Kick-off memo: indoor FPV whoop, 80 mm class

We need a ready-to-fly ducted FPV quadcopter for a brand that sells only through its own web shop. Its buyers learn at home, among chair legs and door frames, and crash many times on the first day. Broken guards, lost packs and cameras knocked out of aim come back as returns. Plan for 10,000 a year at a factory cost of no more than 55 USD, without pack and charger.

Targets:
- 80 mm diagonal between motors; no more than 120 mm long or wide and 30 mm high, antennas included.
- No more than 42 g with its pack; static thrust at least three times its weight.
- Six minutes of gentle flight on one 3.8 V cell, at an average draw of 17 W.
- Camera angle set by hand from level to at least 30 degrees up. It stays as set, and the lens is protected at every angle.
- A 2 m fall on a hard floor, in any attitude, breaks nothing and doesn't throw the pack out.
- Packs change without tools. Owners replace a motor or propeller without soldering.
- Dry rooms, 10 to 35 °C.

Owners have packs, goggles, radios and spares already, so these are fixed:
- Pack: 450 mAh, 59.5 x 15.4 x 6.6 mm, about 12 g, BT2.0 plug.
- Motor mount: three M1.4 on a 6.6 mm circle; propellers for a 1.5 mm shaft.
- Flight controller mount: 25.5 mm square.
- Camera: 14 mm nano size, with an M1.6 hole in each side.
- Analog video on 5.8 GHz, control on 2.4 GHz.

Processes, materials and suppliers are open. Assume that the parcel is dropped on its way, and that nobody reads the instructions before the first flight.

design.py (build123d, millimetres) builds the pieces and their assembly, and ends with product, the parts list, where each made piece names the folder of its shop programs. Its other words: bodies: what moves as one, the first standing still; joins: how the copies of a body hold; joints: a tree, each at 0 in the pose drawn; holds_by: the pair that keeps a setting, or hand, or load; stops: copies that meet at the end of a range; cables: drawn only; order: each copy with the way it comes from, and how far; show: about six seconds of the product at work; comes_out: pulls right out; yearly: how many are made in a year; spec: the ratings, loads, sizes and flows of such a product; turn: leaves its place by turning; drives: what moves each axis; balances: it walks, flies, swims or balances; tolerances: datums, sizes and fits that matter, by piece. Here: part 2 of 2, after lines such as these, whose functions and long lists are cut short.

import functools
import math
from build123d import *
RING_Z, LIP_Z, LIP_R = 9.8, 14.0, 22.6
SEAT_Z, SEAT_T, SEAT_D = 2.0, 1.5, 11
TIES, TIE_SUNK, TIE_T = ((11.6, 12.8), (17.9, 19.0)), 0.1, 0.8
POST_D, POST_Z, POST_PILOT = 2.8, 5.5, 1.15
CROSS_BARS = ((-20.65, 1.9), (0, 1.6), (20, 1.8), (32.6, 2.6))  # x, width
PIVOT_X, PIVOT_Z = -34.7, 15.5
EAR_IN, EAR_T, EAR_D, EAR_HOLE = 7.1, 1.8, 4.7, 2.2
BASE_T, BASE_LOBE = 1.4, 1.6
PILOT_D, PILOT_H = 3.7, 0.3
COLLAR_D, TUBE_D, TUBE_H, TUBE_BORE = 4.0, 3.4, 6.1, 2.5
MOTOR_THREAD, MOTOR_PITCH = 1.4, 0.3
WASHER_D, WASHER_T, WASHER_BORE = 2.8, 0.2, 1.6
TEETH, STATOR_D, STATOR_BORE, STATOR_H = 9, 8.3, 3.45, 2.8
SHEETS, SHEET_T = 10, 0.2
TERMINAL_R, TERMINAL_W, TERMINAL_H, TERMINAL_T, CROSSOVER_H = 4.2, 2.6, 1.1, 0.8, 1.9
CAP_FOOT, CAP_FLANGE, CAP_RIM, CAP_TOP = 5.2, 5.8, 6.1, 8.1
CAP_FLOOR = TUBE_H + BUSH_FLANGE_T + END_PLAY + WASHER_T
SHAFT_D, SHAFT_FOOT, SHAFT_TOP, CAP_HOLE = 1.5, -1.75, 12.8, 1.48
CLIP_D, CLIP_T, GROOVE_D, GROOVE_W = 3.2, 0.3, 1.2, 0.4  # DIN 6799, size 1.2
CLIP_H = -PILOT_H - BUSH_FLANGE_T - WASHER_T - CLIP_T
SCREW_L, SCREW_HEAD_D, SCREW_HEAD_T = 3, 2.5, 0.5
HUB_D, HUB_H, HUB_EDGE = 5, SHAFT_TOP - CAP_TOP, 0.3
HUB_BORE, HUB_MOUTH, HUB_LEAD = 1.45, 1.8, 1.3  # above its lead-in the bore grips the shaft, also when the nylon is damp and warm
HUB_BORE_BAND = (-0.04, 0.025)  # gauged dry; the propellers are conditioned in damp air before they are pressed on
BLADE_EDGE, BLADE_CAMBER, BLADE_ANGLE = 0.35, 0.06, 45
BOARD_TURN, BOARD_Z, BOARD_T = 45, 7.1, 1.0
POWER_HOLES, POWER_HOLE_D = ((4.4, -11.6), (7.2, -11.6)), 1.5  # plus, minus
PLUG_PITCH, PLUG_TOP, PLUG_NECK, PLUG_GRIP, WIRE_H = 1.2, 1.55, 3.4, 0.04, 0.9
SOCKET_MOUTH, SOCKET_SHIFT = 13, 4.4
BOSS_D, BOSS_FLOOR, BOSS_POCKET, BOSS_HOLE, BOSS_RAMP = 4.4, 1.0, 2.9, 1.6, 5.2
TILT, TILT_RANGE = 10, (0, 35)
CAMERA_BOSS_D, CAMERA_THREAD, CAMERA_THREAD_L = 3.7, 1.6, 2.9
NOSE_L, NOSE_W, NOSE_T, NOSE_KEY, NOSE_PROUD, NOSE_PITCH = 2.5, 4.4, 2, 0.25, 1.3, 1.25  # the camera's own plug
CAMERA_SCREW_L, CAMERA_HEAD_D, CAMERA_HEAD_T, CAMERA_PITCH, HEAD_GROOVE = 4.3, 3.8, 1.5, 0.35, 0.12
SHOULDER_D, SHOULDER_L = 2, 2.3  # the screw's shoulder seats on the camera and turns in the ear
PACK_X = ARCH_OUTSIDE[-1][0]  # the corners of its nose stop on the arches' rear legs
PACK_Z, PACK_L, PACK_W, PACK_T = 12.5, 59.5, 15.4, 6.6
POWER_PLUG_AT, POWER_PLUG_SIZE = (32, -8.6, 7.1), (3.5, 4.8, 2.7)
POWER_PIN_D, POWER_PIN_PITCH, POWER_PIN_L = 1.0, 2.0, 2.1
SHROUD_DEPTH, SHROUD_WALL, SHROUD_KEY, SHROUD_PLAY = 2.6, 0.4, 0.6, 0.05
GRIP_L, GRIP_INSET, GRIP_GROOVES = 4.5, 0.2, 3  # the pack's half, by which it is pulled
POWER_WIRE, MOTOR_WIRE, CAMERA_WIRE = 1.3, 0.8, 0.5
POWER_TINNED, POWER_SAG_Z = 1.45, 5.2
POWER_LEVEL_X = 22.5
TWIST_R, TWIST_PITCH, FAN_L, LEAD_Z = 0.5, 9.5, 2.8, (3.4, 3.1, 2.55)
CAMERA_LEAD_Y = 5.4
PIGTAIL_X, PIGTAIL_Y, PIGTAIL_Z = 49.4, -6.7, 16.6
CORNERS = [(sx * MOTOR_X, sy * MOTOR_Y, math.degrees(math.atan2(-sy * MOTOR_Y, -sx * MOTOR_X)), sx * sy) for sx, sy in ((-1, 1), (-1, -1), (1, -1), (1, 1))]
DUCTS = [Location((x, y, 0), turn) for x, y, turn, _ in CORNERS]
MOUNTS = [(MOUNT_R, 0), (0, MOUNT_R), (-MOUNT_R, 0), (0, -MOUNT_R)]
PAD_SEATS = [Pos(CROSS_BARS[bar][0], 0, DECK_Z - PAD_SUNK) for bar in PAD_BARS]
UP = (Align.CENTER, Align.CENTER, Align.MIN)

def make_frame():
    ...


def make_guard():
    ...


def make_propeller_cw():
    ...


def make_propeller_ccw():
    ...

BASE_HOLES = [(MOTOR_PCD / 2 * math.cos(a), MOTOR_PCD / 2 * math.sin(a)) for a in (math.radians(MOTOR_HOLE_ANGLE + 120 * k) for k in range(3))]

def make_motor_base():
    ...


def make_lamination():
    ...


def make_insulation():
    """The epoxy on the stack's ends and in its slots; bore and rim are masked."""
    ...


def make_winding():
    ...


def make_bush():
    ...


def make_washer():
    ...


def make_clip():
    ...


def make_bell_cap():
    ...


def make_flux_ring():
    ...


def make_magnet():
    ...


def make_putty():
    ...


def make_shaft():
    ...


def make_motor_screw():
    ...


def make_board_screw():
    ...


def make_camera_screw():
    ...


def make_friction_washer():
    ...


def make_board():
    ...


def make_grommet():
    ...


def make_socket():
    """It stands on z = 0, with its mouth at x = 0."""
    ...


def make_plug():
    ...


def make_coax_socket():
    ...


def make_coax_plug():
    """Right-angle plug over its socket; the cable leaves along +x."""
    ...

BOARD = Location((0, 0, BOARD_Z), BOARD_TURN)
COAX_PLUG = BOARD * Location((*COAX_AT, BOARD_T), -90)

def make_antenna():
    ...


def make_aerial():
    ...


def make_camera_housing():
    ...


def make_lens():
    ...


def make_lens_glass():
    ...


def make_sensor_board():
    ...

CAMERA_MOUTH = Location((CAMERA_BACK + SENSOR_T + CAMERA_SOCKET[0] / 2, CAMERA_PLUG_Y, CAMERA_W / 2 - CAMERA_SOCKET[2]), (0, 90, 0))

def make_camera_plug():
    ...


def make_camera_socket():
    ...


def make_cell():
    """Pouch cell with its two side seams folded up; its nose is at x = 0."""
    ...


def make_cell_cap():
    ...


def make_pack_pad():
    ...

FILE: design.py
def keyed_section(inset):
    """The BT2.0 outline, so far inside the shroud's outside: square above, bevelled below."""
    _, width, height = POWER_PLUG_SIZE
    with BuildSketch() as section:
        Rectangle(width - 2 * inset, height - 2 * inset)
        chamfer(section.vertices().group_by(Axis.Y)[0], SHROUD_KEY + (SHROUD_WALL - inset) * (2 - math.sqrt(2)))
    return section.sketch


def power_wire(side):
    """One wire of the power lead, from its hole in the board to the plug; side is -1 for plus and 1 for minus."""
    x, y, z = POWER_PLUG_AT
    pad, end = (BOARD * Pos(*POWER_HOLES[side > 0])).position, Vector(x, y + side * POWER_PIN_PITCH / 2, z)
    with BuildPart() as wire:
        with BuildLine() as path:
            FilletPolyline(pad, (pad.X, pad.Y, POWER_SAG_Z), (pad.X + pad.Y - end.Y, end.Y, POWER_SAG_Z + 0.5), (POWER_LEVEL_X, end.Y, z), end, radius=1.5)
        with BuildSketch(Plane(pad)):
            Circle(POWER_WIRE / 2)
        sweep(path=path.line)
        with Locations(pad):
            Cylinder(POWER_TINNED / 2, BOARD_T + 0.3, align=UP)
    return wire.part


def make_plus_wire():
    return power_wire(-1)


def make_minus_wire():
    return power_wire(1)


def make_power_plug():
    """The craft's half: its pins end short of the shroud's mouth, so that a reversed plug stops before it touches them."""
    mouth = POWER_PLUG_SIZE[0]
    with BuildPart() as plug:
        with BuildSketch(Plane.YZ):
            add(keyed_section(0))
        extrude(amount=mouth)
        with BuildSketch(Plane.YZ.offset(mouth)):
            add(keyed_section(SHROUD_WALL))
        extrude(amount=-SHROUD_DEPTH, mode=Mode.SUBTRACT)
        with BuildSketch(Plane.YZ.offset(mouth - SHROUD_DEPTH)):
            with GridLocations(POWER_PIN_PITCH, 0, 2, 1):
                Circle(POWER_PIN_D / 2)
        extrude(amount=POWER_PIN_L)
        chamfer(plug.edges().filter_by(GeomType.CIRCLE).group_by(Axis.X)[-1], 0.2)
    return plug.part


def make_pack_plug():
    """The pack's half: a keyed nose with the two live sockets sunk in it, and a grooved grip."""
    mouth, _, height = POWER_PLUG_SIZE
    nose = SHROUD_DEPTH - 0.1
    with BuildPart() as plug:
        with BuildSketch(Plane.YZ.offset(mouth)):
            add(keyed_section(SHROUD_WALL + SHROUD_PLAY))
        extrude(amount=-nose)
        with BuildSketch(Plane.YZ.offset(mouth - nose)):
            with GridLocations(POWER_PIN_PITCH, 0, 2, 1):
                Circle(POWER_PIN_D / 2)
        extrude(amount=nose - 0.2, mode=Mode.SUBTRACT)
        chamfer(plug.faces().sort_by(Axis.X)[0].edges(), 0.12)
        with BuildSketch(Plane.YZ.offset(mouth)):
            add(keyed_section(GRIP_INSET))
        extrude(amount=GRIP_L)
        with BuildSketch(Plane.XZ):
            with Locations((mouth + GRIP_L / 2, 0)):
                with GridLocations(1, height - 2 * GRIP_INSET, GRIP_GROOVES, 2):
                    Circle(0.2)
        extrude(amount=height, both=True, mode=Mode.SUBTRACT)
    return plug.part


# ======================================================== Places

STATORS = [place * Pos(0, 0, SEAT_Z) for place in DUCTS]
ROTORS = [Location((x, y, SEAT_Z), -sense * BLADE_ANGLE) for x, y, _, sense in CORNERS]
CAMERA = Location((PIVOT_X, 0, PIVOT_Z), (0, TILT, 0))
PIVOTS = [Pos(PIVOT_X, side * (EAR_IN + SHOULDER_L), PIVOT_Z) * Rot(-90 * side, 0, 0) for side in (1, -1)]
PACK = Pos(PACK_X, 0, PACK_Z)
POWER_PLUG = Pos(*POWER_PLUG_AT)
FLIP = Rot(180, 0, 0)
# On the board: a socket under each edge, shifted toward the side mounts, and the camera's on top
SOCKET_SEATS = [Rot(0, 0, turn) * Pos(SOCKET_MOUTH, side * SOCKET_SHIFT) * FLIP for turn, side in ((90, -1), (180, 1), (270, -1), (0, 1))]
SOCKET_SEATS.append(Rot(0, 0, 90) * Pos(SOCKET_MOUTH, SOCKET_SHIFT + 1, BOARD_T))
SOCKETS = [BOARD * seat for seat in SOCKET_SEATS]
CAMERA_PLUG = CAMERA * CAMERA_MOUTH

if __name__ == "__main__":
    base, lamination, winding, bush, washer, clip = make_motor_base(), make_lamination(), make_winding(), make_bush(), make_washer(), make_clip()
    insulation, cap, flux_ring, magnet, putty, shaft = make_insulation(), make_bell_cap(), make_flux_ring(), make_magnet(), make_putty(), make_shaft()
    propeller_cw, propeller_ccw = make_propeller_cw(), make_propeller_ccw()
    motor_screw, board_screw, camera_screw = make_motor_screw(), make_board_screw(), make_camera_screw()
    grommet, socket, plug, friction_washer = make_grommet(), make_socket(), make_plug(), make_friction_washer()
    pack_pad = make_pack_pad()
    assembly = Compound(children=[
        Location() * make_frame(),  # Frame-1
        Location() * make_guard(),  # Belly guard-1
        *[place * base for place in STATORS],  # Motor base
        *[place * Pos(0, 0, STATOR_H + k * SHEET_T) * lamination for place in STATORS for k in range(SHEETS)],  # Lamination
        *[place * insulation for place in STATORS],  # Stator insulation
        *[place * winding for place in STATORS],  # Winding
        *[place * end * bush for place in STATORS for end in (Pos(0, 0, TUBE_H), Pos(0, 0, -PILOT_H) * FLIP)],  # Bush
        *[place * Pos(x, y, -SEAT_T) * FLIP * motor_screw for place in STATORS for x, y in BASE_HOLES],  # Motor screw
        *[place * cap for place in ROTORS],  # Bell cap
        *[place * flux_ring for place in ROTORS],  # Flux ring
        *[place * magnet for place in ROTORS],  # Magnet
        *[place * putty for place in ROTORS],  # Balancing putty
        *[place * shaft for place in ROTORS],  # Shaft
        *[place * Pos(0, 0, h) * washer for place in ROTORS for h in (CAP_FLOOR - WASHER_T, CLIP_H + CLIP_T)],  # Thrust washer
        *[place * Pos(0, 0, CLIP_H) * clip for place in ROTORS],  # Shaft clip
        *[place * Pos(0, 0, CAP_TOP) * propeller_cw for place in ROTORS[0::2]],  # Propeller CW
        *[place * Pos(0, 0, CAP_TOP) * propeller_ccw for place in ROTORS[1::2]],  # Propeller CCW
        BOARD * make_board(),  # Controller-1
        *[Pos(x, y) * grommet for x, y in MOUNTS],  # Grommet
        *[Pos(x, y, POST_Z - BOSS_FLOOR) * FLIP * board_screw for x, y in MOUNTS],  # Board screw
        *[place * socket for place in SOCKETS],  # Socket
        *[place * plug for place in SOCKETS],  # Plug
        CAMERA_PLUG * make_camera_plug(),  # Camera plug-1
        COAX_PLUG * make_coax_socket(),  # Antenna socket-1
        COAX_PLUG * make_coax_plug(),  # Antenna plug-1
        Location() * make_antenna(),  # Antenna-1
        Location() * make_aerial(),  # Receiver antenna-1
        CAMERA * make_camera_housing(),  # Camera housing-1
        CAMERA * make_lens(),  # Lens-1
        CAMERA * make_lens_glass(),  # Lens glass-1
        CAMERA * make_sensor_board(),  # Sensor board-1
        CAMERA * make_camera_socket(),  # Camera socket-1
        *[place * friction_washer for place in PIVOTS],  # Friction washer
        *[place * camera_screw for place in PIVOTS],  # Camera screw
        *[place * pack_pad for place in PAD_SEATS],  # Pack pad
        PACK * make_cell(),  # Cell-1
        PACK * make_cell_cap(),  # Cell cap-1
        POWER_PLUG * make_pack_plug(),  # Pack plug-1
        POWER_PLUG * make_power_plug(),  # Power plug-1
        Location() * make_plus_wire(),  # Plus wire-1
        Location() * make_minus_wire(),  # Minus wire-1
    ])

# ======================================================== Product

SMOKE, ANODISED, RED, YELLOW = "#4e4f52 plastic", "black anodised", "#d8161e plastic", "#d6ce1c plastic"
Z_UP, Z_DOWN = [0, 0, 1], [0, 0, -1]


def copies(name, count, first=1):
    return [f"{name}-{k}" for k in range(first, first + count)]


def of_motor(name, count, k):
    """The copies of a piece in motor k."""
    return copies(name, count, k * count + 1)


def cable(d, finish, stations):
    return {"d": d, "finish": finish, "through": [[body, [round(v, 2) for v in at], [round(v, 3) for v in Vector(way).normalized()]] for body, at, way in stations]}


def motor_lead(k):
    """Three wires, twisted along the twin rail: over the first tie, under the second, and up to the plug."""
    arm, plug = DUCTS[k], SOCKETS[k]
    at = lambda place, *p: (place * Pos(*p)).position
    way = lambda place: at(place, 1, 0, 0) - place.position
    start, end = at(arm, TERMINAL_R + FAN_L, 0, LEAD_Z[0]), at(plug, FAN_L, 0, WIRE_H + 0.6)
    path = Edge.make_spline([start, at(arm, TIES[0][1], 0, LEAD_Z[1]), at(arm, TIES[1][0], 0, LEAD_Z[2]), end], [way(arm), -way(plug)])
    steps, wires = 16, []
    turns = round(path.length / TWIST_PITCH)
    for phase, finish in enumerate((RED, YELLOW, "black rubber")):
        def strand(t):
            along = path.tangent_at(t)
            side = Vector(0, 0, 1).cross(along).normalized()
            turn = 2 * math.pi * (turns * t + (phase - 1) / 3)
            return path.position_at(t) + (side * math.sin(turn) + along.cross(side) * math.cos(turn)) * TWIST_R
        spots = [i / steps for i in range(steps + 1)]
        twist = [("frame", strand(t), strand(min(t + 0.002, 1)) - strand(max(t - 0.002, 0))) for t in spots]
        first = ("frame", at(arm, TERMINAL_R, (phase - 1) * MOTOR_WIRE, SEAT_Z + TERMINAL_H + TERMINAL_T / 2), way(arm))
        last = ("frame", at(plug, 0, (phase - 1) * PLUG_PITCH, WIRE_H), -way(plug))
        wires.append(cable(MOTOR_WIRE, finish, [first, *twist, last]))
    return wires


def camera_lead():
    """Supply, video and ground: down from the camera, under the deck's front bar, to the board."""
    wires = []
    for pin, finish in ((-1, RED), (0, YELLOW), (1, "black rubber")):
        ends = [(CAMERA_PLUG * Pos(NOSE_PROUD, pin * NOSE_PITCH, 0)).position, (SOCKETS[4] * Pos(0, -pin * PLUG_PITCH, WIRE_H)).position]
        ways = [place.x_axis.direction for place in (CAMERA_PLUG, SOCKETS[4])]
        under = (CROSS_BARS[0][0], CAMERA_LEAD_Y + pin * (CAMERA_WIRE + 0.2), RING_Z)
        wires.append(cable(CAMERA_WIRE, finish, [("camera", ends[0], ways[0]), ("frame", under, (1, 0.7, 0)), ("frame", ends[1], -ways[1])]))
    return wires


def pigtail():
    """The pack's two wires, which loop from its tail down to its plug."""
    x, y, z = POWER_PLUG_AT
    wires = []
    for side, finish in ((-1, RED), (1, "black rubber")):
        inside = (POWER_WIRE + 0.1) * (side > 0)
        tab = (PACK_X + PACK_L, PIGTAIL_Y + 0.6 * inside, PIGTAIL_Z - 0.8 * inside)
        apex = (PIGTAIL_X + 0.3 * inside, PIGTAIL_Y - 1.2 + inside, (PIGTAIL_Z + z) / 2 + 0.6 - 0.8 * inside)
        pin = (x + POWER_PLUG_SIZE[0] + GRIP_L, y + side * POWER_PIN_PITCH / 2, z)
        wires.append(cable(POWER_WIRE, finish, [("pack", tab, (1, -0.2, 0)), ("pack", apex, (0, -0.1, -1)), ("pack", pin, (-1, 0, 0))]))
    return wires


ROTOR_NAMES = ["front right rotor", "front left rotor", "rear left rotor", "rear right rotor"]
PROPELLERS = ["Propeller CW-1", "Propeller CCW-1", "Propeller CW-2", "Propeller CCW-2"]
CAMERA_PARTS = ["Camera housing-1", "Lens-1", "Lens glass-1", "Sensor board-1", "Camera socket-1"]
CAMERA_UNIT = "analog FPV nano camera 14 mm, 1200 TVL, 160 degrees, 5 V 0.5 W, with two M1.6 brass inserts"
PACK_UNIT = "LiHV pack 1S 3.8 V 450 mAh 60C with BT2.0 pigtail"
LEAD_UNIT = "BT2.0 power lead, two silicone wires of 22 AWG, 9 A, 15 A burst"
ANTENNA_UNIT = "5.8 GHz whip antenna on 0.8 mm coaxial cable with U.FL plug"


def heading(place):
    return [round(v, 4) for v in (place * Pos(1, 0, 0)).position - place.position]


def motor_joins(k):
    n, sheets = k + 1, of_motor("Lamination", SHEETS, k)
    return [*([bush, f"Motor base-{n}", "press"] for bush in of_motor("Bush", 2, k)),
            *([upper, lower, "press"] for lower, upper in zip(sheets, sheets[1:])), [sheets[0], f"Motor base-{n}", "glue"],
            [f"Stator insulation-{n}", sheets[-1], "glue"], [f"Winding-{n}", f"Stator insulation-{n}", "glue"],  # fused on, and varnished
            [f"Shaft-{n}", f"Bell cap-{n}", "press"], [f"Flux ring-{n}", f"Bell cap-{n}", "glue"],
            [f"Magnet-{n}", f"Flux ring-{n}", "glue"], [f"Balancing putty-{n}", f"Bell cap-{n}", "glue"],
            [f"Shaft clip-{n}", f"Shaft-{n}", "snap"], [PROPELLERS[k], f"Shaft-{n}", "press"]]


def motor_steps(k):
    n, (upper_bush, lower_bush), (upper_washer, lower_washer) = k + 1, of_motor("Bush", 2, k), of_motor("Thrust washer", 2, k)
    first_sheet, *sheets = of_motor("Lamination", SHEETS, k)
    return [{"group": f"stator {n}", "steps": [
                {"put": [first_sheet]},
                *({"put": [sheet], "from": Z_UP, "travel": 1} for sheet in sheets),  # the die stacks them as it blanks them
                {"put": [f"Stator insulation-{n}"], "in_place": "poured"},
                {"put": [f"Winding-{n}"], "in_place": "wound"}]},
            {"group": f"bell {n}", "steps": [
                {"put": [f"Bell cap-{n}"]},
                {"put": [f"Flux ring-{n}"], "from": Z_DOWN, "travel": 5},
                {"put": [f"Magnet-{n}"], "from": Z_DOWN, "travel": 5},
                {"put": [f"Balancing putty-{n}"], "from": Z_DOWN, "travel": 5}]},  # the bell is balanced on a mandrel
            {"group": f"shaft {n}", "steps": [
                {"put": [f"Shaft-{n}"]},
                {"put": [f"Shaft clip-{n}"], "from": [-v for v in heading(ROTORS[k])], "travel": 4},
                {"put": [lower_washer], "from": Z_UP, "travel": 15}]},
            {"group": f"motor {n}", "steps": [
                {"put": [f"Motor base-{n}"]},
                {"put": [upper_bush], "from": Z_UP, "travel": 4},
                {"put": [lower_bush], "from": Z_DOWN, "travel": 4},
                {"put": [f"@stator {n}"], "from": Z_UP, "travel": 7},
                {"put": [f"@shaft {n}"], "from": Z_DOWN, "travel": 15},
                {"put": [upper_washer], "from": Z_UP, "travel": 8},
                {"put": [f"@bell {n}"], "from": Z_UP, "travel": 12}]},  # pressed down to a feeler gauge on the washer, which sets the end play
            {"put": [f"@motor {n}"], "from": Z_UP, "travel": 30},
            {"put": of_motor("Motor screw", 3, k), "from": Z_DOWN, "travel": 6}]


def spin(turns):
    return {name: sense * 360 * turns for name, (*_, sense) in zip(ROTOR_NAMES, CORNERS)}


product = {
    "name": "80 mm ducted FPV whoop quadcopter",
    "yearly": 10000,
    "balances": True,
    "pieces": {
        "Frame": {"folder": "frame", "material": "PP", "finish": SMOKE},
        "Belly guard": {"folder": "belly_guard", "material": "PP", "finish": "#38383a plastic"},
        "Propeller CW": {"folder": "propeller_cw", "material": "PA6", "finish": "#303033 plastic"},
        "Propeller CCW": {"folder": "propeller_ccw", "material": "PA6", "finish": "#303033 plastic"},
        "Motor base": {"folder": "motor_base", "material": "aluminium 7075-T6", "finish": ANODISED,
                       "threads": [{"male": False, "d": MOTOR_THREAD, "pitch": MOTOR_PITCH, "from": [x, y, 0], "to": [x, y, BASE_T]} for x, y in BASE_HOLES]},
        "Lamination": {"folder": "lamination", "material": "electrical steel M270-35A", "finish": "steel"},
        "Bell cap": {"folder": "bell_cap", "material": "aluminium 7075-T6", "finish": ANODISED},
        "Flux ring": {"folder": "flux_ring", "material": "free-cutting steel 11SMnPb30", "finish": "blackened steel"},
        "Shaft": {"folder": "shaft", "material": "stainless steel 420", "finish": "stainless steel"},
        "Controller": {"folder": "controller", "material": "FR4", "finish": "black plastic"},
        "Stator insulation": {"bought": "epoxy resin for motor slots, a coat of 0.06", "material": "resin", "finish": "#2f3338 plastic", "grams": 0.012},
        # Ten turns a tooth in two layers, in delta: 0.11 ohm between leads
        "Winding": {"bought": "enamelled copper wire 0.18 mm, wound as the three phases of a 0802 brushless motor, 20000 KV, 3.8 V 4.3 A", "material": "copper", "finish": "copper", "grams": 0.28},
        "Magnet": {"bought": "hot-pressed radial NdFeB ring magnet N35H, 9.48 x 8.6 x 2.7, 12 poles", "material": "steel", "finish": "nickel", "grams": 0.26},
        "Balancing putty": {"bought": "two-part epoxy balancing putty", "material": "resin", "finish": "#2f3338 plastic", "grams": 0.001},
        "Bush": {"bought": "sintered bronze flanged bush 1.5 x 2.5 x 1.7", "material": "sintered bronze", "finish": "bronze", "grams": 0.045},
        "Thrust washer": {"bought": "brass shim washer 1.6 x 2.8 x 0.2", "material": "brass C260", "finish": "brass", "grams": 0.007},
        "Shaft clip": {"bought": "E-clip DIN 6799, size 1.2", "material": "spring steel", "finish": "blackened steel", "grams": 0.012},
        "Motor screw": {"bought": "cross-head precision screw M1.4 x 3 with nylon locking patch", "material": "steel", "finish": "blackened steel", "grams": 0.05,
                        "threads": [{"male": True, "d": MOTOR_THREAD, "pitch": MOTOR_PITCH, "from": [0, 0, 0], "to": [0, 0, -SCREW_L]}]},
        "Board screw": {"bought": "TAPPING 1.4x5", "finish": "blackened steel"},
        "Camera screw": {"bought": "socket shoulder screw, shoulder 2 x 2.3, thread M1.6 x 2 with nylon locking patch", "material": "steel", "finish": "blackened steel", "grams": 0.2,
                         "threads": [{"male": True, "d": CAMERA_THREAD, "pitch": CAMERA_PITCH, "from": [0, 0, -SHOULDER_L], "to": [0, 0, -CAMERA_SCREW_L]}]},
        "Friction washer": {"bought": "silicone washer 2 x 4.2 x 0.7, 50 Shore A", "material": "silicone", "finish": "black rubber", "grams": 0.007},
        "Grommet": {"bought": "silicone flight-controller grommet 4.6 x 4.4", "material": "silicone", "finish": "black rubber", "grams": 0.05},
        "Socket": {"bought": "Molex Pico-EZmate header 78171-0003, 3 pins at 1.2, surface mount", "material": "PA6", "finish": "#d9cdb0 plastic", "grams": 0.05},
        "Plug": {"bought": "Molex Pico-EZmate crimp plug 78172-0003, 3 pins at 1.2", "material": "PA6", "finish": "#e8e2d0 plastic", "grams": 0.04},
        "Camera plug": {"bought": "keyed crimp plug, 3 pins at 1.25", "material": "PA6", "finish": "#e8e2d0 plastic", "grams": 0.05},
        "Antenna socket": {"bought": "U.FL coaxial socket", "material": "brass C260", "finish": "gold", "grams": 0.02},
        "Antenna plug": {"bought": ANTENNA_UNIT, "material": "brass C260", "finish": "gold", "grams": 0.06},
        "Antenna": {"bought": ANTENNA_UNIT, "material": "PTFE", "finish": "#404044 plastic", "grams": 0.1},
        "Receiver antenna": {"bought": "2.4 GHz quarter-wave antenna, enamelled copper wire 0.5 x 31", "material": "copper", "finish": "black rubber", "grams": 0.055},
        "Camera housing": {"bought": CAMERA_UNIT, "material": "PC", "finish": "#222224 plastic", "grams": 0.5,
                           "threads": [{"male": False, "d": CAMERA_THREAD, "pitch": CAMERA_PITCH, "from": [0, side * EAR_IN, 0], "to": [0, side * (EAR_IN - CAMERA_THREAD_L), 0]} for side in (1, -1)]},
        "Lens": {"bought": CAMERA_UNIT, "material": "aluminium 6061-T6", "finish": ANODISED, "grams": 0.9},
        "Lens glass": {"bought": CAMERA_UNIT, "material": "glass", "finish": "#12162c plastic", "grams": 0.1},
        "Sensor board": {"bought": CAMERA_UNIT, "material": "FR4", "finish": "#d8c878 plastic", "grams": 0.4},
        "Camera socket": {"bought": CAMERA_UNIT, "material": "PA6", "finish": "#e8e2d0 plastic", "grams": 0.1},

        "Pack pad": {"bought": "self-adhesive EVA foam tape 3 x 1.5, 10 long, acrylic adhesive for polyolefins", "material": "foam", "finish": "black rubber", "grams": 0.01},
        "Cell": {"bought": PACK_UNIT, "material": "aluminium 1050-H14", "finish": "aluminium", "grams": 10.9},
        "Cell cap": {"bought": PACK_UNIT, "material": "PP", "finish": "#e0c410 plastic", "grams": 0.8},
        "Pack plug": {"bought": PACK_UNIT, "material": "PA6", "finish": "#b5ad8c plastic", "grams": 0.1},
        "Power plug": {"bought": LEAD_UNIT, "material": "PA6", "finish": "#b5ad8c plastic", "grams": 0.1},
        "Plus wire": {"bought": LEAD_UNIT, "material": "copper", "finish": RED, "grams": 0.15},
        "Minus wire": {"bought": LEAD_UNIT, "material": "copper", "finish": "black rubber", "grams": 0.13},
    },
    "bodies": {
        "frame": ["Frame-1"],
        **{name: [f"Bell cap-{k + 1}", f"Flux ring-{k + 1}", f"Shaft-{k + 1}", f"Shaft clip-{k + 1}", f"Magnet-{k + 1}", f"Balancing putty-{k + 1}", PROPELLERS[k], *of_motor("Thrust washer", 2, k)]
           for k, name in enumerate(ROTOR_NAMES)},
        "camera": [*CAMERA_PARTS, "Camera plug-1", *copies("Camera screw", 2), *copies("Friction washer", 2)],
        "pack": ["Cell-1", "Cell cap-1", "Pack plug-1"],
    },
    "joins": [
        *(join for k in range(4) for join in motor_joins(k)),
        *([socket, "Controller-1", "solder"] for socket in [*copies("Socket", 5), "Antenna socket-1", "Receiver antenna-1", "Plus wire-1", "Minus wire-1"]),
        *([plug, socket, "press"] for plug, socket in zip([*copies("Plug", 5), "Camera plug-1"], [*copies("Socket", 5), "Camera socket-1"])),
        *([pad, "Frame-1", "press"] for pad in copies("Pack pad", 2)),  # the pocket takes the pack's drag; the adhesive only keeps the ends from lifting
        ["Antenna plug-1", "Antenna socket-1", "press"],  # all plugs are held by spring contacts and pull out by hand
    ],
    "joints": [
        *({"name": name, "type": "hinge", "on": "frame", "moves": name, "at": [x, y, SEAT_Z + TUBE_H / 2], "axis": Z_UP} for name, (x, y, *_) in zip(ROTOR_NAMES, CORNERS)),
        {"name": "camera tilt", "type": "hinge", "on": "frame", "moves": "camera", "at": [PIVOT_X, 0, PIVOT_Z], "axis": [0, 1, 0], "range": [t - TILT for t in TILT_RANGE],
         "holds_by": ["Friction washer-1", "Frame-1"]},
        {"name": "pack slide", "type": "slide", "on": "frame", "moves": "pack", "at": [0, 0, PACK_Z + PACK_T / 2], "axis": [1, 0, 0], "range": [0, PACK_L], "comes_out": True,
         "holds_by": ["Pack pad-1", "Cell-1"]},
    ],
    "stops": [{"joint": "camera tilt", "at": TILT_RANGE[0] - TILT, "between": ["Sensor board-1", "Frame-1"]},
              {"joint": "camera tilt", "at": TILT_RANGE[1] - TILT, "between": ["Sensor board-1", "Frame-1"]},
              {"joint": "pack slide", "at": 0, "between": ["Cell-1", "Frame-1"]}],
    # 20000 rpm a volt gives 0.48 mN m an ampere, of which iron and bushes take 0.13 mN m: 3.3 A rated, 4.3 A peak, 45000 rpm with the propeller on.
    # A propeller hovers at 22000 rpm, and lifts its rated 33 gf at 41000 rpm with 1.45 mN m.
    "drives": [{"joint": name, "by": [f"Winding-{k + 1}", f"Flux ring-{k + 1}"], "rated": 0.00145, "peak": 0.0019, "speed": 270000} for k, name in enumerate(ROTOR_NAMES)],
    # Rails: VBAT, 3.8 V from the pack through the BT2.0 plug and the 22 AWG pair, 4.5 A on average and 15 A for a moment;
    # +5V from the step-up converter, which holds it down to a cell of 2.8 V: 0.1 A for the camera, 0.76 A with the video transmitter at full power;
    # +3V3_VTX, 0.1 A from a 1 A low-dropout regulator on +5V, for the video transmitter and its amplifier's bias;
    # +3V3, 0.2 A from a second such regulator on the cell, for processor, gyro and receiver. For setting up, USB feeds that regulator through a diode.
    # The video amplifier has its bias only while the motors run, which leaves 1.6 W on the board in still air.
    # Camera: +5V, video and ground through its lead. Gyro, receiver and transmitter are on the board; the whip plugs into the U.FL socket.
    # There is no stop button: the radio's arm switch and the failsafe stop the motors, and the pack's plug cuts the supply.
    # As on all such craft there is no fuse: the processor reads the cell's voltage, and warns before it is flat.
    "cables": [*(wire for k in range(4) for wire in motor_lead(k)), *camera_lead(), *pigtail()],
    "order": [
        {"put": ["Frame-1"]},
        *(step for k in range(4) for step in motor_steps(k)),
        {"group": "camera", "steps": [{"put": CAMERA_PARTS}, {"put": ["Camera plug-1"], "from": heading(CAMERA_PLUG), "travel": 12}]},
        {"put": ["@camera"], "turn": {"at": [PIVOT_X, 0, PIVOT_Z], "axis": [0, 1, 0], "angle": -TILT}, "from": Z_DOWN, "travel": 24},
        *({"put": [f"{name}-{n}"], "from": [0, side, 0], "travel": 6} for n, side in ((1, 1), (2, -1)) for name in ("Friction washer", "Camera screw")),
        {"group": "controller", "steps": [
            {"put": ["Controller-1"]},
            {"put": copies("Socket", 4), "from": Z_DOWN, "travel": 5},
            {"put": ["Socket-5", "Antenna socket-1"], "from": Z_UP, "travel": 5},
            {"put": ["Power plug-1", "Plus wire-1", "Minus wire-1"], "from": Z_DOWN, "travel": 8},
            {"put": ["Receiver antenna-1"], "from": Z_DOWN, "travel": 5},
            {"put": copies("Grommet", 4), "from": Z_UP, "travel": 6},
            {"put": ["Antenna plug-1", "Antenna-1"], "from": Z_UP, "travel": 5},
            {"put": ["Plug-5"], "from": Z_UP, "travel": 4}]},
        {"put": ["@controller"], "from": Z_DOWN, "travel": 15},
        {"put": copies("Plug", 4), "from": Z_DOWN, "travel": 10},
        {"put": ["Belly guard-1"], "from": Z_DOWN, "travel": 10},
        {"put": copies("Board screw", 4), "from": Z_DOWN, "travel": 10},
        {"put": copies("Pack pad", 2), "from": Z_UP, "travel": 12},
        {"put": PROPELLERS, "from": Z_UP, "travel": 16},
        {"put": ["Cell-1", "Cell cap-1", "Pack plug-1"], "from": [1, 0, 0], "travel": 72},
    ],
    "show": [
        {"move": {"pack slide": PACK_L / 2}, "seconds": 0.7},
        {"move": {"pack slide": 0, "camera tilt": TILT_RANGE[1] - TILT}, "seconds": 1},
        {"move": spin(1), "seconds": 1},
        {"move": spin(8), "seconds": 2.5, "steady": True},
        {"move": {"camera tilt": 0, **spin(9)}, "seconds": 1},
    ],
    "tolerances": {name: {"features": [{"at": [0, 0, round((HUB_LEAD + HUB_H) / 2, 1)], "size": list(HUB_BORE_BAND)}]} for name in ("Propeller CW", "Propeller CCW")},
    "spec": {"grams": 38, "volts": 3.8, "watts": 17, "run_hours": 0.1, "size": [None, 105, None],
             "loads": [{"on": name, "newtons": 0.33, "way": Z_UP, "at": [x, y, SEAT_Z + SHAFT_TOP]} for name, (x, y, *_) in zip(PROPELLERS, CORNERS)]},
}
